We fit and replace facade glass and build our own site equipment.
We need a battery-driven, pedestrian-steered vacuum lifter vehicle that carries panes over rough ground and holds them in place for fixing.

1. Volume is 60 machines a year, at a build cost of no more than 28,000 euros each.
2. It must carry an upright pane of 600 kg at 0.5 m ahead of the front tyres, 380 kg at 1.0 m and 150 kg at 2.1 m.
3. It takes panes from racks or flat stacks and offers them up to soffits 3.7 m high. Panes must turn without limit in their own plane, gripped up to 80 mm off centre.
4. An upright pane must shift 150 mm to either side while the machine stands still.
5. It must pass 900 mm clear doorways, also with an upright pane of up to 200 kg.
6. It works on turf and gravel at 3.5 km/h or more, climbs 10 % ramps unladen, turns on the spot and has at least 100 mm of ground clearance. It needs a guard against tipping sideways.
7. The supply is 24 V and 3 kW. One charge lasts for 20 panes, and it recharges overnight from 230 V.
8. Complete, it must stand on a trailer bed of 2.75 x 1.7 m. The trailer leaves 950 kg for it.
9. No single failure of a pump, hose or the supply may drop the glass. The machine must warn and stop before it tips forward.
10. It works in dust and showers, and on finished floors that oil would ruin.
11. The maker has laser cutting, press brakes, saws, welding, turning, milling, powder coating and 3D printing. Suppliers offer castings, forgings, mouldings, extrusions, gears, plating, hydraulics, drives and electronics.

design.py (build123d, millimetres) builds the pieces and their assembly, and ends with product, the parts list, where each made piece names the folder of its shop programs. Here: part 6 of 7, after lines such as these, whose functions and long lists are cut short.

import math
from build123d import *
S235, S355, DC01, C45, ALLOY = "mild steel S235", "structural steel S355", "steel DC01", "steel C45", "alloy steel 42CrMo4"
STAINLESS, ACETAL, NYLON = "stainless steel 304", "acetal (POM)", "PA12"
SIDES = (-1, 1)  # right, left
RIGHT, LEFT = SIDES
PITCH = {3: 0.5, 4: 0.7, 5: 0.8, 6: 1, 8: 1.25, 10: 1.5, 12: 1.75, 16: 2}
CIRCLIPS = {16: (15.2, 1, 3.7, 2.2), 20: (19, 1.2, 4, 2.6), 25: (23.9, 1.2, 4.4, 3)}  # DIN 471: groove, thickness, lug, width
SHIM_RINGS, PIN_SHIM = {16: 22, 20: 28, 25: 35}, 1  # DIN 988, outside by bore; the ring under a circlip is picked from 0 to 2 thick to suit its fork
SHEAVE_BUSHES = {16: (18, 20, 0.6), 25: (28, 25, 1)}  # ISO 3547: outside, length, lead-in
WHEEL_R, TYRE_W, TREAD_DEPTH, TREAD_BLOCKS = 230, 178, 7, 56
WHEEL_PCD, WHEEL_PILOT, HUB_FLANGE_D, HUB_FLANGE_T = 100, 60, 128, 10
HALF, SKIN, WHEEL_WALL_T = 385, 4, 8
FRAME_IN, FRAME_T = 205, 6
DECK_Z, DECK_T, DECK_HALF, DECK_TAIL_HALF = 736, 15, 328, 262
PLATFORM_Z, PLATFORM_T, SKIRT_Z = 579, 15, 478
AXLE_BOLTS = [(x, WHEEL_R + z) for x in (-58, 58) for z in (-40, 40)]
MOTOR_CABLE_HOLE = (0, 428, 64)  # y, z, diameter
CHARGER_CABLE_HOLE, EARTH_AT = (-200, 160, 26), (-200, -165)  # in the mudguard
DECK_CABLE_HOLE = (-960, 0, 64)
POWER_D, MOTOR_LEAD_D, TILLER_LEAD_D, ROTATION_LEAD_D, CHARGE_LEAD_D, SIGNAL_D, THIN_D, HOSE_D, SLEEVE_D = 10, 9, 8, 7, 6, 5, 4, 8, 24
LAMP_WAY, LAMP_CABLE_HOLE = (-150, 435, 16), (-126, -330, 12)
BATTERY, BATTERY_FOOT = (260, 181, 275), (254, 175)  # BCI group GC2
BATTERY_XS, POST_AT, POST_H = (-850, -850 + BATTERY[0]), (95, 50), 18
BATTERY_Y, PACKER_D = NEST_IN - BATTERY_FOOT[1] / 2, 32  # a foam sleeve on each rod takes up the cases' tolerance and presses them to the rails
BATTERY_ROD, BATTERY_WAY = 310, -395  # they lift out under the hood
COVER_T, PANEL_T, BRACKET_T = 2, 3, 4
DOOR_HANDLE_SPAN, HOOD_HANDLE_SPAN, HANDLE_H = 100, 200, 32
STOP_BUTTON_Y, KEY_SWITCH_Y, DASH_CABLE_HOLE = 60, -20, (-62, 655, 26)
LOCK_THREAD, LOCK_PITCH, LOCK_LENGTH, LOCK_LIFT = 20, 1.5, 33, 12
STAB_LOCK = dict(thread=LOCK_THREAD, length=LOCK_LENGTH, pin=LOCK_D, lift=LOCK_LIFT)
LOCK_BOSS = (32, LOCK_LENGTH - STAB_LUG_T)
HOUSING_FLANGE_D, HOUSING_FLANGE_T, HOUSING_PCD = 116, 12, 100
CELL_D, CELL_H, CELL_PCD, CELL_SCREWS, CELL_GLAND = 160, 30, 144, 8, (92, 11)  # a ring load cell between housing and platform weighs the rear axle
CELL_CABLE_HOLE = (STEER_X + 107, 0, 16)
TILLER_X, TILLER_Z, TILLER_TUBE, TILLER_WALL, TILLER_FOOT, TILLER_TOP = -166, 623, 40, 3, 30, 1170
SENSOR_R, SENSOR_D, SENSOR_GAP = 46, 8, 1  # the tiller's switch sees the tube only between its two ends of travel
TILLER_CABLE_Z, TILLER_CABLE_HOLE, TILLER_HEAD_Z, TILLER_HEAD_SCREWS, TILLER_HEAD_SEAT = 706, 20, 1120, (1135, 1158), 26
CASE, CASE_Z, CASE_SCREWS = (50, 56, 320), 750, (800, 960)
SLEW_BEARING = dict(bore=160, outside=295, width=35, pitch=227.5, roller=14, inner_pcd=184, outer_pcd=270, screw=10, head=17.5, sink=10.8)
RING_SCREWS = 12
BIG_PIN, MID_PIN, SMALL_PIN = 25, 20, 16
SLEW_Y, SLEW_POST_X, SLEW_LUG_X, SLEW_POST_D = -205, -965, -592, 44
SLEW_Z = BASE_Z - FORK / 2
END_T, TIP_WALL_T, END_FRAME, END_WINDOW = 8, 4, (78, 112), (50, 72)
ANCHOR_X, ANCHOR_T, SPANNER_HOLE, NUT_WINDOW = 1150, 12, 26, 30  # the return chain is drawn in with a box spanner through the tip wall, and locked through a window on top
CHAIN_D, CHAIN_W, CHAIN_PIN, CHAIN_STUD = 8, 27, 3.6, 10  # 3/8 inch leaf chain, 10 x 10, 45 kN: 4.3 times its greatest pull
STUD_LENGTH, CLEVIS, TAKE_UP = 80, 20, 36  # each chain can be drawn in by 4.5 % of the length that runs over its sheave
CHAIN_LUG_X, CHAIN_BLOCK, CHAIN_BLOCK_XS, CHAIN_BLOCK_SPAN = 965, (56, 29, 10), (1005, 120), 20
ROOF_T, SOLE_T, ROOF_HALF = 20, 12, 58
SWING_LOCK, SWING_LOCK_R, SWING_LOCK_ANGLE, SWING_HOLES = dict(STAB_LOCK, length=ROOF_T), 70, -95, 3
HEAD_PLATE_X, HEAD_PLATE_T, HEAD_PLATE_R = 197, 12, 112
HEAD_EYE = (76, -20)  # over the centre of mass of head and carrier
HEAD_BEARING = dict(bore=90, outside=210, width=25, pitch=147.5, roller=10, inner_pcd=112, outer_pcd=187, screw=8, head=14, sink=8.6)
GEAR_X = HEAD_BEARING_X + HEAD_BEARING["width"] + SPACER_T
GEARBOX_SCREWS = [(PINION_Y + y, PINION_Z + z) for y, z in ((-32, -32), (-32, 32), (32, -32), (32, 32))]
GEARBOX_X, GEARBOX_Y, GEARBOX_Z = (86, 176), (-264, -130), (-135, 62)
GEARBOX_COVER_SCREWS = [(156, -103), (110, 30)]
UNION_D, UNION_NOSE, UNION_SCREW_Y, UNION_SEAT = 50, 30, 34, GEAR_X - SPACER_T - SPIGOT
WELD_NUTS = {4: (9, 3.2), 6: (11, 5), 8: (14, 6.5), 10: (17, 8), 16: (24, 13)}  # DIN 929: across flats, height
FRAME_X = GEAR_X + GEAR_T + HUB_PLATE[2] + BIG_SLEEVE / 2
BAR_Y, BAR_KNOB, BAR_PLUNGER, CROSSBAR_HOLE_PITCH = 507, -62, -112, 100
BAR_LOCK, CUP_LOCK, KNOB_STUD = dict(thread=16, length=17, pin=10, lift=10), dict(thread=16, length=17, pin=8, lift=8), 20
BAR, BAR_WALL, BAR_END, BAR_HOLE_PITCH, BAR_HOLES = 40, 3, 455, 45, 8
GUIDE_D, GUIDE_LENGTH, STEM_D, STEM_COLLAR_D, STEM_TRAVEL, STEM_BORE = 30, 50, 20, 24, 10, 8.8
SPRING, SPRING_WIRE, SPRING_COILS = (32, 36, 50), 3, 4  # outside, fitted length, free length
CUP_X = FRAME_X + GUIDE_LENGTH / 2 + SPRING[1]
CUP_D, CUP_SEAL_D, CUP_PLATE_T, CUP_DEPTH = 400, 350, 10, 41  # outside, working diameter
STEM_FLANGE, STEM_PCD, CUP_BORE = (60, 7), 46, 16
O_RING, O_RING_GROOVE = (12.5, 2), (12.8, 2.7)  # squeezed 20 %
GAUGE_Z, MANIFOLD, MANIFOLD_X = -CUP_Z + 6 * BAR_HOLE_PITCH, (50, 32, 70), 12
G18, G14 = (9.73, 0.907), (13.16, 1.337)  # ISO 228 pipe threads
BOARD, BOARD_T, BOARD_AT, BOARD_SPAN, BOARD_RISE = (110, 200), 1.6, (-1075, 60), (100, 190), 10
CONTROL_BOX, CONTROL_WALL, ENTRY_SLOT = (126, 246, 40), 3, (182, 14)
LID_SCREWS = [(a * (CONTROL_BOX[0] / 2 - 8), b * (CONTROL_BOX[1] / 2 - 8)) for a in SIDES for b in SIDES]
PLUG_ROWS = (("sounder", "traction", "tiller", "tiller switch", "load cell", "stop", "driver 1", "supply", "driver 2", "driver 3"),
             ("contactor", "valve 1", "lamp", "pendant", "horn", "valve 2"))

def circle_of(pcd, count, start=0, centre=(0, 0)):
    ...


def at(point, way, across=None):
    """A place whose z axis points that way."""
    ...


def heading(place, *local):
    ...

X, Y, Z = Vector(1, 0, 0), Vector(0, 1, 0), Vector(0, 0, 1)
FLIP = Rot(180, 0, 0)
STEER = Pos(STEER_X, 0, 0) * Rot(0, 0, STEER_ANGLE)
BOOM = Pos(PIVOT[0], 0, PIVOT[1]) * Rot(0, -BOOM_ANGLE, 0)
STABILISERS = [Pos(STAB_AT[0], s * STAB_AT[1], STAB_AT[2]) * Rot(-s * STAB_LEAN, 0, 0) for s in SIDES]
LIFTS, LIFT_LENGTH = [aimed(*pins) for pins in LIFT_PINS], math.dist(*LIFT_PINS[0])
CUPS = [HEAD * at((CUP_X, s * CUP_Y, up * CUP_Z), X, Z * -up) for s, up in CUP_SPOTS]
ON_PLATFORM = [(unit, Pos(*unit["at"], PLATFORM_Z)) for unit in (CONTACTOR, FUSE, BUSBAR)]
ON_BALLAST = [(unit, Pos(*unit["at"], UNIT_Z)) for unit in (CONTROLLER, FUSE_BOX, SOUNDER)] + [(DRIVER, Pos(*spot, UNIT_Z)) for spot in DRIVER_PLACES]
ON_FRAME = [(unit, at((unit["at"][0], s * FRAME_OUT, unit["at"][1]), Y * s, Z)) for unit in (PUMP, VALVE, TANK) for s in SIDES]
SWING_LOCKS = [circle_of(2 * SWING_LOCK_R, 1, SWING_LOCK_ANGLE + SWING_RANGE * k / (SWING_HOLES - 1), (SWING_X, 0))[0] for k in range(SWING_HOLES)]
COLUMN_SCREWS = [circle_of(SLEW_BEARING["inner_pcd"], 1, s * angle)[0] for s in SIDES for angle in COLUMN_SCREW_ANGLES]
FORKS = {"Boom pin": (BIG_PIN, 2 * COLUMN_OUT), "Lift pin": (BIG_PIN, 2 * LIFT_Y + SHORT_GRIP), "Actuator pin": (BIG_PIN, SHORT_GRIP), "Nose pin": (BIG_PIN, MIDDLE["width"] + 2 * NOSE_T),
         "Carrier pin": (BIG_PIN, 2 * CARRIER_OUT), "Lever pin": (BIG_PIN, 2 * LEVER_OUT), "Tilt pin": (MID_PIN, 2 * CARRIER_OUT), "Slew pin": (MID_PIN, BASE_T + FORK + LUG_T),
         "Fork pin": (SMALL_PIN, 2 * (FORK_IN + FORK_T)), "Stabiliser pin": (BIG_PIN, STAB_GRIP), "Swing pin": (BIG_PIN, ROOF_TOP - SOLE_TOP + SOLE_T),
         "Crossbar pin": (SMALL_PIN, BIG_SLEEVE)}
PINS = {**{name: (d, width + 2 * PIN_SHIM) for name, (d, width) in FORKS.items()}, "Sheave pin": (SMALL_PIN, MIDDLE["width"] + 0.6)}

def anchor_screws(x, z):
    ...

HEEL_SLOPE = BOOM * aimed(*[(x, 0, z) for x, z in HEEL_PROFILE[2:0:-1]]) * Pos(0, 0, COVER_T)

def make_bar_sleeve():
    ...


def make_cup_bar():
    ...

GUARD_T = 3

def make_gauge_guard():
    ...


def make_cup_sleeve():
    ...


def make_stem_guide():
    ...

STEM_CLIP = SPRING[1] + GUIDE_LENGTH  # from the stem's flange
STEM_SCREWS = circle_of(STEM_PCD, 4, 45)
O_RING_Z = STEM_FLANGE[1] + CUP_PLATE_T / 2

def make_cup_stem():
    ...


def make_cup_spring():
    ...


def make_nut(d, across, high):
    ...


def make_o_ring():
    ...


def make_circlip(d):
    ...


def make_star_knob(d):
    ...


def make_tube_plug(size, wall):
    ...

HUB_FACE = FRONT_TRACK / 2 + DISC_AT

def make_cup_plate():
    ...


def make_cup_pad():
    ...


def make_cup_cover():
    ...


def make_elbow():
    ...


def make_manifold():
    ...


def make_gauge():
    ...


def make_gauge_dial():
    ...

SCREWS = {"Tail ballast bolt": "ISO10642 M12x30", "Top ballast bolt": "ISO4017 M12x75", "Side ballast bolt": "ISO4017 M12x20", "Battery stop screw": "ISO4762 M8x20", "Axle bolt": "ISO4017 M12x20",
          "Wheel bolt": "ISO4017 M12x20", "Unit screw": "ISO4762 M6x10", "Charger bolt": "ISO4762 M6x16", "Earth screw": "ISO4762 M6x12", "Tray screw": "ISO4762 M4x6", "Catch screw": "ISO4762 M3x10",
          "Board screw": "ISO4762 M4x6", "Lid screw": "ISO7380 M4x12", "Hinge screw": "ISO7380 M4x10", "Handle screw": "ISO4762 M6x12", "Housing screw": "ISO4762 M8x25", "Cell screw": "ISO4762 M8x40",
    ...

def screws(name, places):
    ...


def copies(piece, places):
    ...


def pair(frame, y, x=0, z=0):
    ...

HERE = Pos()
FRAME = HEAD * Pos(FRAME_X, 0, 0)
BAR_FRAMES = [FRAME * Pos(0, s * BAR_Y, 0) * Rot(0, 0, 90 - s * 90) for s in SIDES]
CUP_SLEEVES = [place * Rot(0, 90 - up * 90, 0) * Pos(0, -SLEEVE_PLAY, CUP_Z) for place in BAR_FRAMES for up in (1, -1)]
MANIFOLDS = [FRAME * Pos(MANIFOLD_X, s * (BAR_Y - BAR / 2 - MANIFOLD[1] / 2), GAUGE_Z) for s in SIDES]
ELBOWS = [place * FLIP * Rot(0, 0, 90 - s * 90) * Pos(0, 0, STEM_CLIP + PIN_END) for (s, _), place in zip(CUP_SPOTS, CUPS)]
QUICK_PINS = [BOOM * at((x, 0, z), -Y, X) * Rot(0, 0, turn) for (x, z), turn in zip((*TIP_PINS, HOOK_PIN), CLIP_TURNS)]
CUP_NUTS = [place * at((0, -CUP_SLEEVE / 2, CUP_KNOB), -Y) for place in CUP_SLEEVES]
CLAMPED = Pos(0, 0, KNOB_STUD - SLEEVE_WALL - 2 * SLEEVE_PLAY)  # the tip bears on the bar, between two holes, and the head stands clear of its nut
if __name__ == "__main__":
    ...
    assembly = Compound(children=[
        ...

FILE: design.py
        *copies(make_bar_sleeve(), BAR_FRAMES),  # Bar sleeve
        *copies(make_cup_bar(), [place * turn for place in BAR_FRAMES for turn in (HERE, FLIP)]),  # Cup bar
        *copies(make_tube_plug(BAR, BAR_WALL), [place * turn * Pos(0, 0, BAR_END) for place in BAR_FRAMES for turn in (HERE, FLIP)]),  # Bar plug
        *copies(make_cup_sleeve(), CUP_SLEEVES),  # Cup sleeve
        *copies(make_nut(8, *WELD_NUTS[8]), CUP_NUTS),  # Cup nut
        *copies(make_star_knob(8), [place * CLAMPED for place in CUP_NUTS]),  # Cup knob
        *copies(make_stem_guide(), [place * Pos(0, 0, FRAME_X - CUP_X) for place in CUPS]),  # Stem guide
        *copies(make_cup_stem(), CUPS),  # Cup stem
        *screws("Guide screw", [place * at((-GUIDE_D / 2, 0, FRAME_X - CUP_X), -X) for place in CUPS]),  # Guide screw
        *copies(make_o_ring(), [place * Pos(0, 0, O_RING_Z) for place in CUPS]),  # Stem seal
        *screws("Cup screw", [place * Pos(x, y, 0) * FLIP for place in CUPS for x, y in STEM_SCREWS]),  # Cup screw
        *copies(make_cup_spring(), [place * Pos(0, 0, -SPRING[1]) for place in CUPS]),  # Cup spring
        *copies(make_circlip(STEM_D), [place * FLIP * Pos(0, 0, STEM_CLIP) for place in CUPS]),  # Stem clip
        *copies(make_cup_plate(), CUPS),  # Cup plate
        *copies(make_cup_pad(), CUPS),  # Cup pad
        *copies(make_cup_cover(), CUPS),  # Cup cover
        *copies(make_elbow(), ELBOWS),  # Hose elbow
        *copies(make_gauge_guard(), pair(FRAME, BAR_Y + (BAR + GUARD_T) / 2, 0, GAUGE_Z)),  # Gauge guard
        *copies(make_manifold(), MANIFOLDS),  # Manifold
        *screws("Manifold screw", [FRAME * at((0, s * (BAR_Y + BAR / 2 + GUARD_T), GAUGE_Z + up * BAR_HOLE_PITCH / 2), Y * s) for s in SIDES for up in SIDES]),  # Manifold screw
        *copies(make_gauge(), [place * at((-MANIFOLD[0] / 2, 0, 0), -X, Y) for place in MANIFOLDS]),  # Vacuum gauge
        *copies(make_gauge_dial(), [place * at((-MANIFOLD[0] / 2, 0, 0), -X, Y) for place in MANIFOLDS]),  # Gauge dial
    ])

    # ------------------------------------------------------------ pieces

    BLACK, RED, GREY, ZINC, BLACK_PLASTIC = "#1d1e21 paint", "#c8141e paint", "#8e9094 paint", "zinc steel", "black plastic"

    def made(material, finish, *names):
        return {name: {"folder": name.lower().replace(" ", "_"), "material": material, "finish": finish} for name in names}

    def thread(d, start, end, male=False, pitch=None):
        return {"male": male, "d": d, "pitch": pitch or PITCH[d], "from": start, "to": end}

    def bought(what, material, finish, grams, *threads, **more):
        return {"bought": what, "material": material, "finish": finish, "grams": grams, **({"threads": list(threads)} if threads else {}), **more}

    def circlips(d, *names):
        groove, thick, _, _ = CIRCLIPS[d]
        return {name: bought(f"shaft circlip DIN 471 {d} x {thick}, groove {groove} x {thick + 0.1:.1f}", "spring steel", ZINC, round(d * d / 300, 1), flexible=True) for name in names}

    def actuator(name, rod_name, what, grams, rod_grams, rod_finish="chrome"):
        what = f"electric linear actuator 24 V, {what}, ball screw with load brake, end switches and pulse sensor"
        return {name: bought(what, "steel", BLACK, grams), rod_name: bought(what, "steel", rod_finish, rod_grams)}

    def slewing_ring(name, b, load, outer_grams, inner_grams):
        what = f"bolted crossed roller bearing {b['bore']} x {b['outside']} x {b['width']}, static {load} kN"
        return {f"{name} outer": bought(what, "bearing steel", "blackened steel", outer_grams),
                f"{name} inner": bought(what, "bearing steel", "ground steel", inner_grams, *[thread(b["screw"], (x, y, b["width"]), (x, y, 0)) for x, y in circle_of(b["inner_pcd"], RING_SCREWS)])}

    def plunger(name, lock, body_grams, pin_grams, finish=BLACK_PLASTIC):
        what = "spring-loaded indexing plunger M{thread}x1.5 x {length}, hardened pin {pin}, stroke {lift}".format(**lock)
        return {f"{name} body": bought(what, STAINLESS, "stainless steel", body_grams, thread(lock["thread"], (0, 0, 0), (0, 0, -lock["length"]), True, LOCK_PITCH)),
                f"{name} pin": bought(what, STAINLESS, finish, pin_grams)}

    TRANSAXLE = "transaxle gear motor 24 V 1.5 kW, 3000 rpm, 60:1, with differential and spring brake"
    GEARMOTOR = "double worm gear motor 24 V 180 W, 11 rpm, 90 N m, shaft 20, with a 2 N m spring brake on the motor"
    ENERGY_CHAIN = "energy chain 61 x 23, 50 x 17 inside, radius 75, 35 links of 30.5, with four dividers and two end brackets"
    CONNECTOR, ENCLOSURE = "keyed heavy-duty connector 16B, IP65, with four modules: 40 A, 16 A, signal, and two 8 mm hoses", "enclosure 126 x 246 x 43, IP66, with gasket and entry slots"
    WHEEL, CUP = "turf wheel 18 x 7.00-8, foam filled, 4 holes on 100, 1200 kg at walking pace", "vacuum pad for glass, 400 outside, 350 working diameter, four M6 on 46"
    TILLER_HEAD, HAND_SET = "tiller head 24 V with 0 to 5 V thumb throttle and belly switch", "pendant 24 V with six buttons, wired grip and two-button release, lamps, stop button and magnet back"
    UNION, GAUGE = "rotary union for vacuum, two passages of 6 mm", "back-entry pressure gauge 80, vacuum -1 to 0 bar, G1/4"
    LAMP, STOP = "LED work lamp 24 V 18 W, M8 in its foot", "latching mushroom stop switch 24 V 6 A, for a 22 mm hole"
    TAPER_ROLLER, GAS_SPRING, DOOR_HINGE = "taper roller bearing 32910, 50 x 72 x 15", "gas spring with eyes 8/18, stroke 80, length 245, 650 N", "screw-on hinge 40 x 40, die-cast"
    VALVE_BLOCK = ("vacuum valve block 24 V 10 W with filter, check valve, bistable grip valve, spring-return blow-off valve that reverses the pump's ports, "
                   "vacuum switches for its pump and the alarm, and a plug-in 20 A pump relay")
    MAIN_BALLS = "sealed deep groove ball bearing 6207-2RS, 35 x 72 x 17, static 15.3 kN"
    PANEL_THREAD = thread(22, (0, 0, 0), (0, 0, -14), True, 1.5)

    pieces = {
        **made(S235, BLACK, "Floor", "Cross wall", "Bulkhead", "Rear wall", "Nose plate", "Box wall", "Side plate", "Right ledge", "Left ledge", "Rear side", "Tail plate", "Mudguard", "Right panel",
               "Left panel", "Dash", "Lamp bracket", "Tail ballast", "Right ballast", "Left ballast", "Side ballast", "Top ballast", "Battery nest", "Battery stop", "Battery clamp", "Arm end",
               "Spring lug"),
        **made(S355, BLACK, "Frame plate", "Wheel wall", "Platform", "Deck", "Slew post", "Peg", "Stabiliser lug", "Lock lug", "Stabiliser web", "Lock boss", "Stabiliser arm", "Roller axle", "Spindle", "Rear axle", "Arm hub",
               "Quadrant", "Lashing eye", "Steering arm", "Tiller fork", "Tiller tube", "Pedestal", "Carrier plate", "Carrier tie"),
        **made(C45, BLACK, "Steering housing", "Wheel hub"),
        **made(DC01, BLACK, "Tool tray", "Gearbox cover"),
        **made(DC01, GREY, "Heel cover"),
        **made(S235, GREY, "Pendant holder"),
        **made(DC01, RED, "Right door side", "Left door side", "Right door top", "Left door top", "Hood top", "Right hood side", "Left hood side"),
        **made(S235, RED, "Slew lug", "Lift cheek", "Tip wall", "Boom lug", "Trough arm", "Lead duct", "Duct tongue", "Socket pad"),
        **made(DC01, RED, "Lead trough"),
        **made(DC01, ZINC, "Pad shim", "Puck shim"),
        **made(S355, RED, "Column base", "Column side", "Column web", "Lift tube", "Outer boom", "Boom ear", "Pivot tube", "Right outrigger", "Left outrigger", "Outrigger web", "Outrigger lug", "Saddle",
               "Heel plate", "Heel lug", "Chain lug", "Middle top", "Middle bottom", "Middle end", "Right nose", "Left nose", "Nose bar", "Inner top", "Inner bottom", "Inner end", "Stop block",
               "Outer bottom", "Tip cheek", "Tip tube", "Hook tube", "Anchor bar", "Duct bracket"),
        **made(S355, ZINC, "Head pin", "Hook pin", "Spindle cap", "Carrier sleeve", "Lever sleeve", "Nose sleeve", "Head plate", "Lever", "Tilt tube", "Head cheek", "Head roof", "Horn bracket",
               "Knuckle plate", "Swing plate", "Swing tube", "Head sole", "Head web", "Gear spacer", "Hub plate", "Centre sleeve", "Crossbar", "Bar sleeve", "Cup bar", "Cup sleeve", "Stem guide", "Gauge guard"),
        **made(ALLOY, ZINC, *PINS, "Cup stem", "Pinion"),
        **made(C45, ZINC, "Ring gear", "Rear sheave", "Front sheave"),
        **made(ACETAL, BLACK_PLASTIC, "Front pad", "Rear pad", "Side puck"),
        **made(NYLON, "grey plastic", "Nip guard"),
        **made(STAINLESS, "stainless steel", "Cup spring"),
        **made("FR4", "green", "Logic board"),

        **{name: {"bought": standard} for name, standard in SCREWS.items()},
        **{name: {"bought": f"ISO7040 M{d}"} for name, d in (("Battery nut", 8), ("Stud nut", 8), ("Charger nut", 6), ("Tiller head nut", 6), ("Bracket nut", 6), ("Clip nut", 6))},
        **{name: bought(f"hexagon weld nut M{d}, {WELD_NUTS[d][0]} across flats", "mild steel", finish, grams, thread(d, (0, 0, 0), (0, 0, WELD_NUTS[d][1])))
           for name, d, finish, grams in (("Hinge nut", 4, BLACK, 1.3), ("Earth nut", 6, "steel", 3), ("Floor nut", 8, BLACK, 6), ("Cup nut", 8, ZINC, 6), ("Bar nut", 10, ZINC, 11))},
        "Chain nut": {"bought": f"ISO4032 M{CHAIN_STUD}"},
        "Jam nut": {"bought": "ISO4035 M10"},
        "Plunger nut": bought("hexagon weld nut M16x1.5, 24 across flats", "mild steel", ZINC, 29, thread(BAR_LOCK["thread"], (0, 0, 0), (0, 0, WELD_NUTS[BAR_LOCK["thread"]][1]), False, LOCK_PITCH)),
        "Tiller switch nut": {"bought": "ISO4035 M8x1"},
        "Battery rod": {"bought": f"ROD M8x{BATTERY_ROD}"},
        "Battery packer": bought(f"closed-cell foam tube 8 x {PACKER_D}, {BATTERY[2]} long", "foam", "black rubber", 20),
        "Stem seal": {"bought": "ORING {}x{}".format(*O_RING)},
        "Main bearing inner": bought(MAIN_BALLS, "bearing steel 100Cr6", "ground steel", 95),
        "Main bearing outer": bought(MAIN_BALLS, "bearing steel 100Cr6", "ground steel", 195),
        "Wheel bearing inner": {"bought": "BEARING 6205"},
        "Wheel bearing outer": {"bought": "BEARING 6205"},
        **circlips(SMALL_PIN, "Fork clip", "Sheave clip", "Crossbar clip"),
        **circlips(MID_PIN, "Post clip", "Slew clip", "Tilt clip", "Pinion clip", "Stem clip"),
        **circlips(BIG_PIN, "Boom clip", "Lift clip", "Actuator clip", "Nose clip", "Carrier clip", "Lever clip", "Stabiliser clip", "Roller clip", "Swing clip"),
        **{name.replace("pin", "shim"): bought(f"shim ring DIN 988, {d} x {SHIM_RINGS[d]} x {PIN_SHIM}", "spring steel", "steel", round(d * d / 170, 1)) for name, (d, _) in FORKS.items()},
        **{name: bought("wrapped composite bush {} x {} x {}".format(pin, *SHEAVE_BUSHES[pin]), "mild steel strip with sintered bronze and PTFE lining", "tin-plated steel", grams)
           for name, pin, grams in (("Rear sheave bush", SMALL_PIN, 8), ("Front sheave bush", BIG_PIN, 23))},
        "Wire clip": bought("square wire safety clip 3.6 x 64, its loop closed over the leg", "spring steel", ZINC, 15, flexible=True),
        "Tilt bush": bought("flanged composite bush 20 x 23 x 21.5, flange 30", "mild steel strip with sintered bronze and PTFE lining", "tin-plated steel", 20),
        **{name: bought("flanged composite bush 25 x 28 x 21.5, flange 35", "mild steel strip with sintered bronze and PTFE lining", "tin-plated steel", 24) for name in ("Boom bush", "Swing bush")},
        "Hub washer": bought("large washer ISO7093 M10, 30 x 2.5, zinc steel", ZINC, ZINC, 12),
        "Spindle shim": bought("shim ring DIN 988, 20 x 28 x 1", "spring steel", "steel", 2),
        "Hub cap": bought("end cap for a 52 mm bearing bore", "rubber NBR", "black rubber", 14),
        "Parallel key": bought("feather key 10 x 8 x 32, round ends", C45, "steel", 19),
        "Shoulder screw": bought("pivot screw with a ground 8 x 12 shank, M6, 12.9", "alloy steel", ZINC, 11, thread(6, (0, 0, 0), (0, 0, -9.5), True)),
        "Standoff": bought("brass board spacer M4, 10 high, with an 8 mm stud", "brass", "nickel", 4, thread(4, (0, 0, 0), (0, 0, -8), True), thread(4, (0, 0, BOARD_RISE), (0, 0, BOARD_RISE - 7))),
        **{name: bought(f"star knob {5 * d}, M{d}x{KNOB_STUD} stud, DIN 6336", "PA6-GF30 on a steel stud", BLACK_PLASTIC, grams, thread(d, (0, 0, 0), (0, 0, -KNOB_STUD), True))
           for name, d, grams in (("Cup knob", 8, 31), ("Bar knob", 10, 58))},
        "Eye bolt": bought("eye bolt DIN580 M10, 230 kg, steel C15E, zinc-plated", "steel C15E", ZINC, 105, thread(10, (0, 0, 0), (0, 0, -17), True)),
        "Chain tensioner": bought(f"leaf chain anchor bolt M10 x {STUD_LENGTH}, grade 10.9, 60 kN", "alloy steel", ZINC, 85, thread(CHAIN_STUD, (0, 0, 0), (0, 0, -STUD_LENGTH), True)),
        "Chain anchor": bought("weld-on leaf chain anchor, 60 kN", S355, RED, 125),
        "Energy chain": bought(ENERGY_CHAIN, "PA6-GF30", BLACK_PLASTIC, 520),
        "End bracket": bought(ENERGY_CHAIN, "PA6-GF30", BLACK_PLASTIC, 16),
        "Loom clip": bought(f"snap-in holder for {SLEEVE_D} mm conduit, one M6", "PA6", BLACK_PLASTIC, 9),
        "Bar plug": bought("tube end plug or cap, plug for tube 40 x 40 x 2-3", "polyethylene", BLACK_PLASTIC, 10),
        "Crossbar plug": bought("tube end plug or cap, plug for tube 60 x 60 x 2-3", "polyethylene", BLACK_PLASTIC, 19),
        "Chain block": bought("leaf chain anchor block, two M8", "alloy steel", ZINC, 115, *[thread(8, (x, y, z), (x, y, -z)) for x, y, z in anchor_screws(0, CHAIN_BLOCK[2] / 2)]),
        "Steering cup": bought(TAPER_ROLLER, "bearing steel 100Cr6", "ground steel", 65),
        "Steering cone": bought(TAPER_ROLLER, "bearing steel 100Cr6", "ground steel", 125),
        "Shaft seal": bought("rotary shaft seal 56 x 72 x 8, type A, nbr", "rubber NBR", "black rubber", 20),
        **slewing_ring("Slew bearing", SLEW_BEARING, 173, 6546, 4854),
        **slewing_ring("Head bearing", HEAD_BEARING, 76.8, 2900, 2000),

        "Transaxle": bought(TRANSAXLE, "aluminium and steel", BLACK, 33000, *[thread(12, (x, s * FRAME_IN, z - WHEEL_R), (x, s * (FRAME_IN - 16), z - WHEEL_R)) for s in SIDES for x, z in AXLE_BOLTS]),
        "Half shaft": bought(TRANSAXLE, "steel", ZINC, 3300, *[thread(12, (x, y, HUB_FACE), (x, y, HUB_FACE - HUB_FLANGE_T - 4)) for x, y in circle_of(WHEEL_PCD, 4)]),
        "Rim": bought(WHEEL, "steel", BLACK, 3400),
        "Tyre": bought(WHEEL, "rubber NR", "black rubber", 8500),
        "Roller": bought("steel wheel 80 x 35, plain bore 25, 900 kg", "steel", ZINC, 1100),
        **plunger("Plunger", STAB_LOCK, 60, 120, "stainless steel"),
        **plunger("Swing plunger", SWING_LOCK, 38, 70),
        **plunger("Bar plunger", BAR_LOCK, 27, 45),
        **plunger("Cup plunger", CUP_LOCK, 30, 36),
        "Gas spring tube": bought(GAS_SPRING, S235, BLACK, 98),
        "Gas spring rod": bought(GAS_SPRING, "steel C35", "chrome", 68),
        "Tiller head": bought(TILLER_HEAD, "PA6-GF30", BLACK_PLASTIC, 1700),
        "Thumb control": bought(TILLER_HEAD, "PA6", "#f07818 plastic", 40),
        "Belly button": bought(TILLER_HEAD, "PA6", "#c8142e plastic", 70),
        "Document case": bought("document case 50 x 56 x 320 with two M6 inserts", "PP", BLACK_PLASTIC, 280, *[thread(6, (0, 0, z - CASE_Z), (12, 0, z - CASE_Z)) for z in CASE_SCREWS]),

        **actuator("Slew actuator", "Slew rod", "6 kN, 10 mm/s, 12 A, stroke 86", 4800, 700),
        **actuator("Lift actuator", "Lift rod", "30 kN, 10 mm/s, 28 A, stroke 508", 10500, 2400),
        **actuator("Telescope actuator", "Telescope rod", "32 kN, 11 mm/s, 33 A, stroke 800", 10200, 3900, BLACK),
        **actuator("Tilt actuator", "Tilt rod", "28 kN, 10 mm/s, 27 A, stroke 480", 7600, 2100),
        "Gearmotor": bought(GEARMOTOR, "aluminium", "aluminium", 8200, *[thread(8, (HEAD_PLATE_X, y, z), (HEAD_PLATE_X - 16, y, z)) for y, z in GEARBOX_SCREWS],
                            *[thread(8, (x, GEARBOX_Y[0], z), (x, GEARBOX_Y[0] + 14, z)) for x, z in GEARBOX_COVER_SCREWS]),
        "Gearmotor shaft": bought(GEARMOTOR, "steel", "ground steel", 700),
        "Motor brake": bought(GEARMOTOR, "steel", "aluminium", 750),

        "Rotary union": bought(UNION, "aluminium", "aluminium", 330),
        "Union rotor": bought(UNION, "stainless steel", "stainless steel", 480, thread(UNION_NOSE, (0, 0, UNION_SEAT), (0, 0, GEAR_X + 9), True, 1.5)),
        "Union nut": bought("hex lock nut M30x1.5, 36 across flats, 6 high", "brass", "nickel", 21, thread(UNION_NOSE, (0, 0, 0), (0, 0, 6), False, 1.5)),
        "Cup plate": bought(CUP, "aluminium", "aluminium", 3250, *[thread(6, (x, y, STEM_FLANGE[1]), (x, y, STEM_FLANGE[1] + CUP_PLATE_T - 0.4)) for x, y in STEM_SCREWS]),
        "Cup pad": bought(CUP, "rubber EPDM", "black rubber", 1700),
        "Cup cover": bought("fabric cover with elastic hem for a 400 vacuum pad", "fabric", "black fabric", 90),
        "Hose elbow": bought("push-in elbow G1/8, 8 mm tube, 10 bar", "brass", "nickel", 22, thread(G18[0], (0, 0, 0), (0, 0, -6), True, G18[1])),
        "Manifold": bought("vacuum holding valve: a check valve that blow-off opens, in a manifold with three 8 mm push-in ports and G1/4", "aluminium", "aluminium", 290,
                           thread(G14[0], (-MANIFOLD[0] / 2, 0, 0), (14 - MANIFOLD[0] / 2, 0, 0), False, G14[1]),
                           *[thread(8, (-MANIFOLD_X, -MANIFOLD[1] / 2, s * BAR_HOLE_PITCH / 2), (-MANIFOLD_X, MANIFOLD[1] / 2, s * BAR_HOLE_PITCH / 2)) for s in SIDES]),
        "Vacuum gauge": bought(GAUGE, "stainless steel", "stainless steel", 190, thread(G14[0], (0, 0, 0), (0, 0, -11), True, G14[1])),
        "Gauge dial": bought(GAUGE, "aluminium", "white paint", 6),
        "Vacuum pump": bought("diaphragm vacuum pump 24 V 80 W, 32 l/min", "aluminium", "grey paint", 2300),
        "Vacuum tank": bought("vacuum reservoir 0.75 l with 8 mm push-in port", "aluminium", "aluminium", 550),
        "Valve block": bought(VALVE_BLOCK, "aluminium", "aluminium", 680),
        "Boom sensor": bought("inclination sensor, one axis, 0.1 degree, 5 V 30 mA, RS-485, IP67", "PBT", BLACK_PLASTIC, 70),
        "Back-up alarm": bought("power-failure sounder 24 V, 100 dB, with watchdog and its own back-up cell", "ABS", "grey plastic", 150),
        "Load cell": bought("ring load cell 20 kN, 84 x 160 x 30, moment compensated to 1500 N m, 24 V, 4 to 20 mA, IP67", "stainless steel", "stainless steel", 2900,
                            *[thread(8, (x, y, 0), (x, y, 18)) for x, y in circle_of(HOUSING_PCD, CELL_SCREWS)]),
        "Tiller switch": bought("inductive proximity switch M8x1, 24 V, 2 mm, IP67, with angled plug", "brass", "nickel", 10, thread(SENSOR_D, (0, 0, 0), (0, 0, 16), True, 1)),
        "Control box": bought(ENCLOSURE, "PC", "grey plastic", 230, *[thread(4, (x, y, CONTROL_BOX[2]), (x, y, CONTROL_BOX[2] - 12)) for x, y in LID_SCREWS]),
        "Control lid": bought(ENCLOSURE, "PC", "grey plastic", 95),
        "Head socket": bought(CONNECTOR, "aluminium", GREY, 280),
        "Head plug": bought(CONNECTOR, "aluminium", GREY, 360),
        "Alarm horn": bought("disc horn 24 V 30 W, M8 stud", "steel", ZINC, 520, thread(8, (0, 0, 0), (0, 0, -16), True)),

        "Battery": bought("sealed lead-acid battery GC2, 6 V 220 Ah", "lead in PP", "grey plastic", 30000),
        "Charger": bought("battery charger 230 V to 24 V 25 A, with fused C14 inlet, earth stud and thermal cut-out", "aluminium", "aluminium", 2400),
        "Earth washer": bought("serrated lock washer DIN 6798 A, M6", "spring steel", ZINC, 0.4),
        "Earth tag": bought("crimped cable lug for M6, 2.5 mm2", "copper", "tin-plated copper", 2),
        "Traction controller": bought("traction controller 24 V 150 A with brake output", "aluminium", BLACK_PLASTIC, 1100),
        "Motor driver": bought("two-channel reversing motor driver 24 V 2 x 40 A, with brake outputs", "aluminium", "blue paint", 380),
        "Contactor": bought("line contactor 24 V 200 A", "PA6-GF30", BLACK_PLASTIC, 520),
        "Isolator": bought("battery isolator with 160 A strip fuse", "PA6-GF30", BLACK_PLASTIC, 260),
        "Fuse box": bought("fuse box 24 V with 3 x 80 A, 30 A, 10 A and 2 x 7.5 A fuses, minus bar and a control relay", "PA6-GF30", BLACK_PLASTIC, 320),
        "Busbar": bought("minus busbar 250 A, four studs", "brass on PA6", BLACK_PLASTIC, 160),
        "Stop button": bought(STOP, "PA6", "yellow plastic", 42, PANEL_THREAD),
        "Stop button head": bought(STOP, "PA6", "red plastic", 14),
        "Key switch": bought("key selector switch 22 mm, 24 V 6 A", "zinc and PA6", "chrome", 70, PANEL_THREAD),
        "Switch nut": bought("fixing ring M22x1.5", "PA6", "grey plastic", 4, thread(22, (0, 0, 0), (0, 0, 6), False, 1.5)),
        "Pendant": bought(HAND_SET, "ABS", BLACK_PLASTIC, 380),
        "Pendant stop": bought(HAND_SET, "PA6", "#8c1420 plastic", 10),
        "Work lamp": bought(LAMP, "aluminium", BLACK, 480, thread(8, (0, 0, 0), (0, 0, 16))),
        "Lamp lens": bought(LAMP, "PC", "clear", 40),
        **{f"{name} grommet": bought(f"blind rubber grommet for a {hole} mm hole, {panel} mm panel", "rubber EPDM", "black rubber", round(hole * hole * (panel + 6) / 1200 + 1)) for name, hole, panel in (
            ("Dash", DASH_CABLE_HOLE[2], PANEL_T), ("Lamp", LAMP_CABLE_HOLE[2], SKIN), ("Frame", LAMP_WAY[2], FRAME_T), ("Charger", CHARGER_CABLE_HOLE[2], SKIN), ("Wall", MOTOR_CABLE_HOLE[2], SKIN),
            ("Deck", DECK_CABLE_HOLE[2], DECK_T), ("Cell", CELL_CABLE_HOLE[2], PLATFORM_T), ("Tiller", TILLER_CABLE_HOLE, TILLER_WALL), ("Tip", SPANNER_HOLE, TIP_WALL_T))},
        **{name: bought("slit rubber cable entry for a {} x {} slot, {} ways".format(*slot, len(ways)), "rubber EPDM", "black rubber", round(slot[0] * slot[1] / 100)) for name, slot, ways in (
            ("Rear entry", ENTRY_SLOT, PLUG_ROWS[0]), ("Front entry", ENTRY_SLOT, PLUG_ROWS[1]))},
        "Door seal": bought("self-adhesive sealing strip 24 x 2", "rubber EPDM", "black rubber", 11),
        "Magnetic catch": bought("magnetic catch 46 x 14, 4 kg", "ABS and ferrite", BLACK_PLASTIC, 16),
        "Fixed leaf": bought(DOOR_HINGE, "zinc", BLACK, 26),
        "Door leaf": bought(DOOR_HINGE, "zinc", BLACK, 22),
        **{name: bought(f"bridge handle {span}, two M6 inserts", "PA6-GF30", BLACK_PLASTIC, round(span / 2), *[thread(6, (s * span / 2, 0, 0), (s * span / 2, 0, 14)) for s in SIDES])
           for name, span in (("Door handle", DOOR_HANDLE_SPAN), ("Hood handle", HOOD_HANDLE_SPAN))},
    }

    pieces["Lock boss"]["threads"] = [thread(LOCK_THREAD, (0, 0, LOCK_BOSS[1]), (0, 0, 0), False, LOCK_PITCH)]
    pieces["Head roof"]["threads"] = [thread(SWING_LOCK["thread"], (*SWING_LOCKS[0], ROOF_T), (*SWING_LOCKS[0], 0), False, LOCK_PITCH), thread(10, (*HEAD_EYE, ROOF_T), (*HEAD_EYE, 0))]

    # ------------------------------------------------------------ order of assembly, with each copy's body and joins

    bodies, joins = {"frame": []}, []
    HANDS = ((1, RIGHT, "Right"), (2, LEFT, "Left"))
    ALONG, BOOM_UP = Vector(heading(BOOM, 1, 0, 0)), Vector(heading(BOOM, 0, 0, 1))
    AHEAD, ABEAM = Vector(heading(STEER, 1, 0, 0)), Vector(heading(STEER, 0, 1, 0))
    STAB_UP = {s: Vector(heading(place, 0, 0, 1)) for s, place in zip(SIDES, STABILISERS)}

    def run(name, first, last):
        return [f"{name}-{k}" for k in range(first, last + 1)]

    def lot(name, k, count):
        """The k-th set of so many copies."""
        return run(name, (k - 1) * count + 1, k * count)

    def listed(names):
        return [names] if isinstance(names, str) else names

    def put(body, names, way=Z, travel=60, **held):
        """One step. The way is a direction, or a list of moves out of the place; held names the joins by their kind."""
        if body:
            bodies.setdefault(body, []).extend(listed(names))
        joins.extend([name, other, kind] for kind, others in held.items() for name in listed(names) for other in listed(others))
        return {"put": listed(names), **({"path": [tuple(move) for move in way]} if isinstance(way, list) else {"from": tuple(way), "travel": travel})}

    def unit(parts, way=Z, travel=60):
        """A bought unit whose parts lie on several bodies."""
        return put(None, [name for body, names in parts.items() for name in put(body, names)["put"]], way, travel)

    def group(name, *steps):
        return {"group": name, "steps": list(steps)}

    def pinning(body, pin, clips, way, side=1):
        """A pin pushed in from one side, and the shim ring and circlip at each end."""
        rings = ("shim", "clip") if pin[:-2] in FORKS else ("clip",)
        return [put(body, pin, way * side, PINS[pin[:-2]][1] + 20), *[put(body, clip.replace("clip", ring), way * end, 12) for clip, end in zip(clips, (1, -1)) for ring in rings]]

    def rear_pads(body, k):
        """Screwed to the k-th moving section before it goes into its guide."""
        return [step for half, up in ((2 * k - 1, BOOM_UP), (2 * k, -BOOM_UP)) for step in (put(body, lot("Rear pad", half, 2), up, 30), put(body, lot("Rear pad screw", half, 4), up, 20))]

    def front_pads(body, k, *drawn_out):
        """Slid into the k-th guide's mouth while the sections inside it are drawn out a little."""
        aside = {name: tuple(ALONG * 150) for moving in drawn_out for name in bodies[moving]}
        return [step for half, up in ((2 * k - 1, BOOM_UP), (2 * k, -BOOM_UP)) for step in (
            *[{**put(body, lot(name, half, 2), [ALONG * 90, up * 60]), "aside": aside} for name in ("Pad shim", "Front pad")], put(body, lot("Front pad screw", half, 4), up, 25))]

    def sheave(end, way, travel):
        body, wheel = f"{end.lower()} sheave", f"{end} sheave-1"
        return [group(body, put(body, wheel), put(body, f"{end} sheave bush-1", Y, 35, press=wheel)), put(None, f"@{body}", way, travel)]

    def pucks(body, k):
        return [step for j, s in zip((2 * k - 1, 2 * k), SIDES) for step in (
            put(body, f"Puck shim-{j}", Y * s, 20), put(body, f"Side puck-{j}", Y * s, 20), put(body, lot("Puck screw", j, 2), Y * s, 20))]

    BATTERY_RUNS = [X * (BATTERY_WAY - x) for x in BATTERY_XS]
    FRAME_PLATES, NOSES = run("Frame plate", 1, 2), ["Right nose-1", "Left nose-1"]
    OUTER_HALVES, INNER_HALVES = ["Outer boom-1", "Outer bottom-1"], ["Inner top-1", "Inner bottom-1"]
    order = [  # MAG fillet welds
        put("frame", "Floor-1"),
        put("frame", "Battery nest-1", weld="Floor-1"),
        put("frame", run("Floor nut", 1, 4), -Z, 20, weld="Floor-1"),
        put("frame", FRAME_PLATES, Z, 100, weld="Floor-1"),
        put("frame", "Cross wall-1", Z, 400, weld=FRAME_PLATES),
        put("frame", "Bulkhead-1", Z, 300, weld=FRAME_PLATES),
        put("frame", "Rear wall-1", -X, 600, weld=FRAME_PLATES),
        put("frame", "Nose plate-1", X, 80, weld=FRAME_PLATES),
        put("frame", "Mudguard-1", Z, 100, weld=FRAME_PLATES + ["Nose plate-1"]),
        put("frame", "Earth nut-1", -Z, 20, weld="Mudguard-1"),
        put("frame", "Platform-1", Z, 200, weld=FRAME_PLATES),
        put("frame", "Tail plate-1", -X, 80, weld="Platform-1"),
    ]
    for k, s, hand in HANDS:
        plate, wall, low_lug, high_lug, web = (f"{name}-{k}" for name in ("Frame plate", "Wheel wall", "Stabiliser lug", "Lock lug", "Stabiliser web"))
        order += [
            put("frame", wall, Y * s, 200, weld=plate),
            put("frame", f"Lashing eye-{k}", X, 40, weld=wall),
            put("frame", f"Box wall-{k}", Z, 350, weld=[plate, "Floor-1"]),
            put("frame", low_lug, Y * s, 180, weld=[wall, plate]),
            put("frame", lot("Peg", k, 2), STAB_UP[s], 50, weld=low_lug),
            put("frame", web, [-X * 10, STAB_UP[s] * 80], weld=[low_lug, wall, plate]),
            put("frame", high_lug, [STAB_UP[s] * 5, Y * s * 180], weld=[wall, plate, web]),
            put("frame", f"Lock boss-{k}", STAB_UP[s], 30, weld=high_lug),
            put("frame", f"Side plate-{k}", Y * s, 50, weld=[wall, f"Box wall-{k}", "Floor-1"]),
            put("frame", f"Rear side-{k}", Y * s, 50, weld=["Platform-1", "Rear wall-1"]),
            put("frame", f"Lashing eye-{k + 2}", -Z, 40, weld=f"Rear side-{k}"),
            put("frame", f"{hand} ledge-1", Y * s, 200, weld=[plate, f"Side plate-{k}"]),
            put("frame", run("Peg", 5 + 2 * k, 6 + 2 * k), Z, 50, weld=f"{hand} ledge-1"),
        ]
    order += [
        put("frame", "Deck-1", weld=FRAME_PLATES + ["Bulkhead-1"]),
        *[step for k, s, hand in HANDS for step in (
            group(f"{hand.lower()} panel", put("frame", f"{hand} panel-1", weld=["Deck-1", f"{hand} ledge-1"]), put("frame", lot("Hinge nut", 2 * k - 1, 4), Y * -s, 20, weld=f"{hand} panel-1")),
            put(None, f"@{hand.lower()} panel", Y * s))],
        put("frame", "Slew post-1", weld="Deck-1"),
        put("frame", "Dash-1", weld="Platform-1"),
        put("frame", run("Peg", 5, 6), weld="Platform-1"),
        put("frame", "Lamp bracket-1", weld="Mudguard-1"),

        put("frame", ["Tail ballast-1", "Right ballast-1", "Left ballast-1"], -Z, 450),
        put("frame", "Cell grommet-1", Z, 30, snap="Platform-1"),
        group("top ballast", put("frame", "Top ballast-1"), put("frame", ["Traction controller-1", "Fuse box-1", "Back-up alarm-1", *run("Motor driver", 1, 3)], Z, 20),
              put("frame", run("Unit screw", 7, 18), Z, 80)),
        put(None, "@top ballast", [Z * 10, X * 134, Z * 200]),
        put("frame", run("Tail ballast bolt", 1, 4) + run("Top ballast bolt", 1, 4), Z, 90),
        *[put("frame", f"Side ballast-{k}", [Z * 295, Y * s * 200]) for k, s, _ in HANDS],
        put("frame", run("Side ballast bolt", 1, 4), -Z),
        unit({"frame": "Transaxle-1", "right wheel": "Half shaft-1", "left wheel": "Half shaft-2"}, -Z, 320),
        *[put("frame", lot("Axle bolt", k, 4), Y * s, 40) for k, s, _ in HANDS],

        group("steering head", put("frame", "Steering housing-1"), put("frame", "Load cell-1", Z, 80), put("frame", run("Housing screw", 1, CELL_SCREWS), -Z)),
        put(None, "@steering head", -Z, 130),
        put("frame", run("Cell screw", 1, CELL_SCREWS), -Z, 100),
        unit({"frame": "Steering cup-1", "steering": "Steering cone-1"}, -Z),
        put("frame", "Shaft seal-1", -Z, press="Steering housing-1"),
        group("steering leg", put("steering", "Rear axle-1"), put("steering", "Spindle-1", Z, 80, weld="Rear axle-1")),
        put(None, "@steering leg", -Z, 200),
        unit({"frame": "Steering cup-2", "steering": "Steering cone-2"}, Z, 90),
        put("frame", "Shaft seal-2", press="Steering housing-1"),
        put("steering", "Parallel key-1", AHEAD, 20),
        group("steering arm", put("steering", "Arm hub-1"), put("steering", "Steering arm-1", weld="Arm hub-1"),
              *[put("steering", f"Tiller fork-{k}", ABEAM * s, weld="Steering arm-1") for k, s, _ in HANDS]),
        put(None, "@steering arm", Z, 70),
        put("steering", "Spindle shim-1"),
        put("steering", "Spindle cap-1"),
        put("steering", "Spindle screw-1"),
    ]
    joins += [[cup, "Steering housing-1", "press"] for cup in run("Steering cup", 1, 2)]
    for k, s, hand in HANDS:
        front, rear, out = f"{hand.lower()} wheel", f"{hand.lower()} rear wheel", ABEAM * s
        joins += [[ring, f"Wheel hub-{k}", "press"] for ring in (f"Main bearing outer-{k}", f"Wheel bearing outer-{k}")]
        order += [
            group(f"{rear} hub", put(rear, f"Wheel hub-{k}"),
                  *[unit({"steering": f"{name} bearing inner-{k}", rear: f"{name} bearing outer-{k}"}, out * end, 40) for name, end in zip(("Main", "Wheel"), SIDES)]),
            put(None, f"@{rear} hub", out, 120),
            put("steering", f"Hub washer-{k}", out, 30),
            put("steering", f"Hub screw-{k}", out, 40),
            put(rear, f"Hub cap-{k}", out, 20, press=f"Wheel hub-{k}"),
            put(rear, [f"Rim-{k + 2}", f"Tyre-{k + 2}"], out, 170),
            put(rear, lot("Wheel bolt", k + 2, 4), out),
            put(front, [f"Rim-{k}", f"Tyre-{k}"], Y * s, 200),
            put(front, lot("Wheel bolt", k, 4), Y * s),
        ]
    for k, s, hand in HANDS:
        leg, arm, rollers = f"{hand.lower()} stabiliser", f"Stabiliser arm-{k}", f"{hand.lower()} rollers"
        order += [
            group(leg, put(leg, arm), *[put(leg, plate, STAB_UP[s] * end, weld=arm) for plate, end in zip(lot("Quadrant", k, 2), SIDES)],
                  put(leg, f"Arm end-{k}", -X, weld=arm), put(leg, f"Roller axle-{k}", -X, weld=f"Arm end-{k}"),
                  *[put(rollers, roller, -X, 90) for roller in lot("Roller", k, 2)], put(leg, f"Roller clip-{k}", -X, 12)),
            put(None, f"@{leg}", [X * -10, Vector(heading(STABILISERS[k - 1], 0, s * 160, 0))]),
            *pinning("frame", f"Stabiliser pin-{k}", lot("Stabiliser clip", k, 2), STAB_UP[s], -1),
            unit({"frame": f"Plunger body-{k}", f"{hand.lower()} lock": f"Plunger pin-{k}"}, STAB_UP[s], 48),
        ]
    order += [
        *[step for k, out in enumerate(BATTERY_RUNS, 1) for step in (
            put("frame", lot("Battery", k, 2), [out, Z * 400]), put("frame", f"Battery packer-{k}", [out, Z * 620]), put("frame", f"Battery clamp-{k}", [Z * 25, out, Z * 340]))],
        put("frame", "Battery stop-1", [X * 30, Z * 620]),
        put("frame", run("Battery stop screw", 1, 2), Z, 620),
        put("frame", run("Battery rod", 1, 2), -Z, 320),
        *[put("frame", f"Battery nut-{k}", [Z * 20, out, Z * 340]) for k, out in enumerate(BATTERY_RUNS, 1)],
        put("frame", ["Contactor-1", "Isolator-1", "Busbar-1"], Z, 180),
        put("frame", run("Unit screw", 1, 6), Z, 180),
        *[put("frame", names, Y * s, 180) for k, s, _ in HANDS for names in ([f"Vacuum pump-{k}", f"Vacuum tank-{k}"], [f"Valve block-{k}"])],
        *[put("frame", [name for j in (9, 11, 13) for name in lot("Unit screw", j + k, 2)], Y * s, 20) for k, s, _ in HANDS],
        put("frame", ["Charger-1", "Earth washer-1"], Z, 100),
        put("frame", "Earth tag-1"),
        put("frame", [*run("Charger bolt", 1, 2), "Earth screw-1"], Z, 80),
        put("frame", run("Charger nut", 1, 2), -Z, 15),
        put("frame", "Control box-1", Z, 170),
        put("frame", run("Standoff", 1, 6), Z, 60),
        put("frame", "Logic board-1", Z, 150),
        put("frame", run("Board screw", 1, 6), Z, 40),
        put("frame", "Control lid-1", Z, 130),
        put("frame", run("Lid screw", 1, 4), Z, 20),
        put("frame", ["Rear entry-1", "Front entry-1"], Z, 20, snap="Control lid-1"),
        put("frame", ["Stop button-1", "Stop button head-1"], (Z - X).normalized(), 70),
        put("frame", "Key switch-1", (Z - X).normalized(), 70),
        put("frame", run("Switch nut", 1, 2), (X - Z).normalized(), 45),
        put("frame", "Dash grommet-1", -X, 20, snap="Dash-1"),
        put("frame", ["Lamp grommet-1", "Charger grommet-1"], Z, 20, snap="Mudguard-1"),
        put("frame", "Frame grommet-1", -Y, 20, snap="Frame plate-1"),
        put("frame", "Wall grommet-1", X, 20, snap="Cross wall-1"),
        put("frame", "Deck grommet-1", Z, 30, snap="Deck-1"),
        put("frame", run("Magnetic catch", 1, 2)),
        put("frame", run("Catch screw", 1, 4), Z, 20),
        put("frame", "Tool tray-1", Z, 150),
        put("frame", run("Tray screw", 1, 4), Z, 100),
        group("hood", put("frame", "Hood top-1"), *[put("frame", f"{hand} hood side-1", Y * s, weld="Hood top-1") for k, s, hand in HANDS],  # TIG, dressed flush
              put("frame", "Hood handle-1"), put("frame", run("Handle screw", 5, 6), -Z, 20)),
        put(None, "@hood", Z, 260),
        put("frame", ["Work lamp-1", "Lamp lens-1"], Z, 30),
        put("frame", "Lamp bolt-1", -Z, 20),
    ]
    for k, s, hand in HANDS:
        door, side = f"{hand.lower()} door", f"{hand} door side-1"
        joins.append([f"{hand} hood side-1", f"{hand} ledge-1", "rests"])
        order += [
            group(door, put(door, side), put(door, lot("Hinge nut", 2 * k, 4), Y * -s, 20, weld=side), put(door, f"{hand} door top-1", weld=side),
                  put(door, f"Door handle-{k}"), put(door, lot("Handle screw", k, 2), -Z, 20), *([put(door, "Door seal-1", -Z, 20, glue="Left door top-1")] if s == LEFT else [])),
            put(None, f"@{door}", Y * s, 400),
            *[unit({"frame": fixed, door: moving}, Y * s, 20) for fixed, moving in zip(lot("Fixed leaf", k, 2), lot("Door leaf", k, 2))],
            put("frame", lot("Hinge screw", 2 * k - 1, 4), Y * s, 20),
            put(door, lot("Hinge screw", 2 * k, 4), Y * s, 20),
        ]
    order += [
        group("tiller", put("tiller", "Tiller tube-1"), put("tiller", "Spring lug-1", -ABEAM, weld="Tiller tube-1"), put("tiller", "Tiller grommet-1", AHEAD, 20, snap="Tiller tube-1"),
              put("tiller", ["Tiller head-1", "Thumb control-1", "Thumb control-2", "Belly button-1"], Z, 70), put("tiller", run("Tiller head screw", 1, 2), -AHEAD, 80),
              put("tiller", run("Tiller head nut", 1, 2), AHEAD, 25), put("tiller", "Document case-1", AHEAD), put("tiller", run("Case screw", 1, 2), -AHEAD)),
        put(None, "@tiller", Z, 80),
        *pinning("steering", "Fork pin-1", run("Fork clip", 1, 2), ABEAM),
        unit({"gas case": "Gas spring tube-1", "gas rod": "Gas spring rod-1"}, -ABEAM, 30),
        put("steering", "Shoulder screw-1", -ABEAM, 30),
        put("tiller", "Shoulder screw-2", -ABEAM, 30),
        group("tiller switch", put("steering", "Tiller switch-1"), put("steering", "Tiller switch nut-1", -ABEAM, 20)),
        put(None, "@tiller switch", ABEAM, 20),

        unit({"frame": "Slew bearing outer-1", "column": "Slew bearing inner-1"}),
        put("frame", run("Slew ring screw", 1, RING_SCREWS)),
        put("column", "Pedestal-1"),
        put("column", run("Pedestal screw", 1, RING_SCREWS), Z, 90),
        group("column", put("column", "Column base-1"), put("column", "Slew lug-1", -Z, weld="Column base-1"), put("column", run("Column web", 1, 2), weld="Column base-1"),
              *[put("column", f"Column side-{k}", Y * s, weld=["Column base-1", *run("Column web", 1, 2)]) for k, s, _ in HANDS],
              put("column", "Lift tube-1", Y, 280, weld=run("Column side", 1, 2)),
              *[put("column", f"Lift cheek-{k}", Y * s, weld=f"Column side-{k}") for k, s, _ in HANDS],
              *[put("column", f"Boom bush-{k + 2}", [Y * s * 23, Z * 60], press="Lift tube-1") for k, s, _ in HANDS]),
        put(None, "@column", Z, 80),
        put("column", run("Column screw", 1, len(COLUMN_SCREWS))),

        group("inner section", put("inner", "Inner bottom-1"), put("inner", "Inner top-1", BOOM_UP, weld="Inner bottom-1"),
              put("inner", "Inner end-1", -ALONG, weld=INNER_HALVES), put("inner", "Anchor bar-1", ALONG, 120, weld=INNER_HALVES),
              put("inner", "Tip wall-1", ALONG, weld=INNER_HALVES), put("inner", "Stop block-1", Y, weld="Inner bottom-1"),
              *[put("inner", f"Tip cheek-{k}", Y * s, weld=INNER_HALVES) for k, s, _ in HANDS],
              put("inner", [*run("Tip tube", 1, 2), "Hook tube-1"], Y, 130, weld=run("Tip cheek", 1, 2)), put("inner", "Chain anchor-1", -BOOM_UP, weld="Inner bottom-1"),
              group("duct", put("inner", "Lead duct-1"), put("inner", "Duct tongue-1", -ALONG, weld="Lead duct-1"), put("inner", "Socket pad-1", -BOOM_UP, weld="Lead duct-1"),
                    put("inner", "Duct bracket-1", ALONG, weld="Lead duct-1")), put(None, "@duct", Y),
              put("inner", "Head socket-1", -BOOM_UP), put("inner", run("Socket screw", 1, 4), -BOOM_UP),
              group("return tensioner", put("inner", "Chain tensioner-2"), put("inner", "Chain nut-3", ALONG, 50)),
              put(None, "@return tensioner", -ALONG, 1220), put("inner", "Chain nut-4", ALONG, 110), put("inner", "Tip grommet-1", ALONG, 20, snap="Tip wall-1"), *rear_pads("inner", 2)),
        group("middle section", put("middle", "Middle bottom-1"), put("middle", "Middle top-1", BOOM_UP, weld="Middle bottom-1"),
              put("middle", "Middle end-1", -ALONG, weld=["Middle top-1", "Middle bottom-1"]),
              *[put("middle", NOSES[k - 1], Y * s, weld="Middle bottom-1") for k, s, _ in HANDS], put("middle", "Nose bar-1", -BOOM_UP, 120, weld=[*NOSES, "Middle bottom-1"]),
              *sheave("Rear", BOOM_UP, 80), *pinning("middle", "Sheave pin-1", run("Sheave clip", 1, 2), Y), *rear_pads("middle", 1),
              put(None, "@inner section", ALONG, 1350), *front_pads("middle", 2, "inner"), *pucks("middle", 2), put("middle", "Stop screw-1", Y, 30),
              *sheave("Front", -BOOM_UP, 130), *pinning("middle", "Nose pin-1", lot("Nose clip", 1, 2), Y)),
        group("boom", put("boom", "Outer bottom-1"), put("boom", "Outer boom-1", BOOM_UP, weld="Outer bottom-1"),  # each section's halves are welded over a mandrel
              put("boom", "Boom lug-1", -BOOM_UP, weld="Outer bottom-1"), put("boom", run("Trough arm", 1, 2), Y, weld="Outer bottom-1"),
              put("boom", run("Boom ear", 1, 2), BOOM_UP, weld="Outer boom-1"), put("boom", "Pivot tube-1", Y, 120, weld=run("Boom ear", 1, 2)),
              put("boom", "Heel plate-1", -BOOM_UP, weld="Outer bottom-1"), put("boom", run("Heel lug", 1, 2), -BOOM_UP, weld="Heel plate-1"),
              *[step for k, s, hand in HANDS for step in (
                  put("boom", f"{hand} outrigger-1", Y * s, weld="Outer boom-1"), put("boom", f"Outrigger web-{k}", -BOOM_UP, 150, weld=[*OUTER_HALVES, f"{hand} outrigger-1"]))],
              put("boom", "Saddle-1", -BOOM_UP, 100, weld=["Outer bottom-1", *run("Outrigger web", 1, 2)]), put("boom", "Chain lug-1", -BOOM_UP, weld="Saddle-1"),
              *[put("boom", f"Outrigger lug-{k}", -BOOM_UP, 130, weld=["Saddle-1", f"Outrigger web-{k}", f"{hand} outrigger-1"]) for k, s, hand in HANDS],
              put("boom", "Lead trough-1", Y, 130, weld=run("Trough arm", 1, 2)),
              *[put("boom", f"Boom bush-{k}", Y * s, 30, press="Pivot tube-1") for k, s, _ in HANDS],
              put("boom", "Boom sensor-1", Y), put("boom", run("Sensor screw", 1, 2), Y, 30),
              put("boom", run("Loom clip", 1, 3), BOOM_UP), put("boom", run("Clip screw", 1, 3), BOOM_UP), put("boom", run("Clip nut", 1, 3), -BOOM_UP, 15),
              put(None, "@middle section", ALONG, 1280),
              unit({"boom": ["Energy chain-1", "End bracket-1"], "inner": "End bracket-2"}, [BOOM_UP * 30, Y * 80]),
              *[step for k, body in enumerate(("boom", "inner"), 1) for step in (put(body, lot("Bracket screw", k, 2), [BOOM_UP * 40, Y * 100]), put(body, lot("Bracket nut", k, 2), -BOOM_UP, 15))],
              *front_pads("boom", 1, "middle", "inner", "rear sheave", "front sheave"), *pucks("boom", 1),
              put("boom", "Chain block-1", [ALONG * 135, BOOM_UP * 60]), put("boom", lot("Chain block screw", 1, 2), BOOM_UP, 20),
              group("tensioner", put("boom", "Chain tensioner-1"), put("boom", "Chain nut-2", -ALONG, 50)),
              put(None, "@tensioner", ALONG, 40), put("boom", "Chain nut-1", -ALONG, 30),
              unit({"push case": "Telescope actuator-1", "push rod": "Telescope rod-1"}, -BOOM_UP, 100), put("middle", run("Nose sleeve", 1, 2), -BOOM_UP),
              *pinning("boom", "Actuator pin-3", lot("Actuator clip", 3, 2), Y), *pinning("middle", "Nose pin-2", lot("Nose clip", 2, 2), Y)),
        put(None, "@boom", BOOM_UP, 400),
        *pinning("column", "Boom pin-1", run("Boom clip", 1, 2), Y),
        group("heel cover", put("boom", "Heel cover-1"), put("boom", "Pendant holder-1", Vector(heading(HEEL_SLOPE, 0, 0, 1)), weld="Heel cover-1")),
        put(None, "@heel cover", -ALONG),
        put("boom", run("Heel screw", 1, 2), BOOM_UP, 15),
        put("boom", ["Pendant-1", "Pendant stop-1"], Vector(heading(HEEL_SLOPE, 0, 0, 1))),

        *[unit({f"{hand.lower()} lift case": f"Lift actuator-{k}", f"{hand.lower()} lift rod": f"Lift rod-{k}"}, [Vector(heading(LIFTS[0], 30, 0, -55)), Y * s * 200]) for k, s, hand in HANDS],
        *pinning("column", "Lift pin-1", run("Lift clip", 1, 2), Y),
        *[step for k, s, _ in HANDS for step in pinning("boom", f"Actuator pin-{k}", lot("Actuator clip", k, 2), Y, s)],
        {**unit({"slew case": "Slew actuator-1", "slew rod": "Slew rod-1"}, Z, 45), "turn": {"at": (SLEW_POST_X, SLEW_Y, SLEW_Z), "axis": tuple(Z), "angle": -20}},
        put("frame", "Post clip-1", Z, 12),
        *pinning("column", "Slew pin-1", run("Slew clip", 1, 2), Z),

        group("carrier", put("inner", "Carrier plate-1"), put("inner", run("Carrier tie", 1, 2), Y, weld="Carrier plate-1"), put("inner", "Carrier plate-2", Y, weld=run("Carrier tie", 1, 2))),
        put(None, "@carrier", BOOM_UP, 260),
        *[step for k, (body, pin, place) in enumerate(zip(("inner", "inner", "hook pin"), (*run("Head pin", 1, 2), "Hook pin-1"), QUICK_PINS), 1) for step in (
            put(body, pin, Y, 150), put(body, f"Wire clip-{k}", Vector(heading(place, -1, 0, 0)), 55, clamp=pin))],  # sprung open, pushed through and let shut

        group("knuckle", put("knuckle", "Knuckle plate-1"), put("knuckle", run("Lever", 1, 2), [-X * 10, Z * 60], weld="Knuckle plate-1"), put("knuckle", "Tilt tube-1", Y, 110, weld=run("Lever", 1, 2)),
              put("knuckle", "Swing plate-1", X, 100, weld=run("Lever", 1, 2)), put("knuckle", "Swing tube-1", -Z, 130, weld=["Knuckle plate-1", "Swing plate-1"]),
              *[put("knuckle", f"Head cheek-{k}", Y * s, weld=["Knuckle plate-1", "Swing plate-1"]) for k, s, _ in HANDS],
              *[put("knuckle", f"Tilt bush-{k}", Y * s, 50, press="Tilt tube-1") for k, s, _ in HANDS],
              *[put("knuckle", f"Swing bush-{k}", Z * s, 30, press="Swing tube-1") for k, s, _ in HANDS]),
        put(None, "@knuckle", X, 120),
        *pinning("inner", "Tilt pin-1", run("Tilt clip", 1, 2), Y),
        group("head", put("head", "Head plate-1"), put("head", "Head sole-1", -X, weld="Head plate-1"), put("head", run("Head web", 1, 2), weld=["Head plate-1", "Head sole-1"]),
              put("head", "Head roof-1", weld=["Head plate-1", *run("Head web", 1, 2)]), put("head", "Horn bracket-1", weld="Head roof-1"),
              unit({"head": "Rotary union-1", "rotor": "Union rotor-1"}, -X, 270), put("head", run("Union screw", 1, 2), -X, 25),
              unit({"head": ["Gearmotor-1", "Motor brake-1"], "pinion": "Gearmotor shaft-1"}, [X * -80, Y * -100]), put("head", run("Gearbox screw", 1, 4), X, 30),
              put("head", "Gearbox cover-1", -Y, 150), put("head", run("Cover screw", 1, 2), -Y, 20),
              unit({"head": "Head bearing outer-1", "rotor": "Head bearing inner-1"}, X, 70), put("head", run("Head ring screw", 1, RING_SCREWS), X, 40),
              put("rotor", "Gear spacer-1", X, 40), put("rotor", "Union nut-1", X, 30), put("rotor", "Ring gear-1", X, 40), put("rotor", run("Gear screw", 1, RING_SCREWS), X, 40),
              put("pinion", "Pinion-1", X, 40), put("pinion", "Pinion clip-1", X, 12), put("head", "Nip guard-1", X, 70), put("head", run("Guard screw", 1, 2), X, 80),
              put("head", "Alarm horn-1", -X, 30), put("head", "Stud nut-1", X, 20), put("head", "Eye bolt-2", [Z * 20, Y * 120])),
        put(None, "@head", X, 120),
        *pinning("head", "Swing pin-1", run("Swing clip", 1, 2), Z, -1),
        unit({"head": "Swing plunger body-1", "swing lock": "Swing plunger pin-1"}, Z, 40),
        put("inner", "Head plug-1", -BOOM_UP, 30),
        unit({"tilt case": "Tilt actuator-1", "tilt rod": "Tilt rod-1"}, Z, 250),
        put("inner", run("Carrier sleeve", 1, 2), -ALONG),
        *pinning("inner", "Carrier pin-1", run("Carrier clip", 1, 2), Y),
        put("knuckle", run("Lever sleeve", 1, 2)),
        *pinning("knuckle", "Lever pin-1", run("Lever clip", 1, 2), Y),
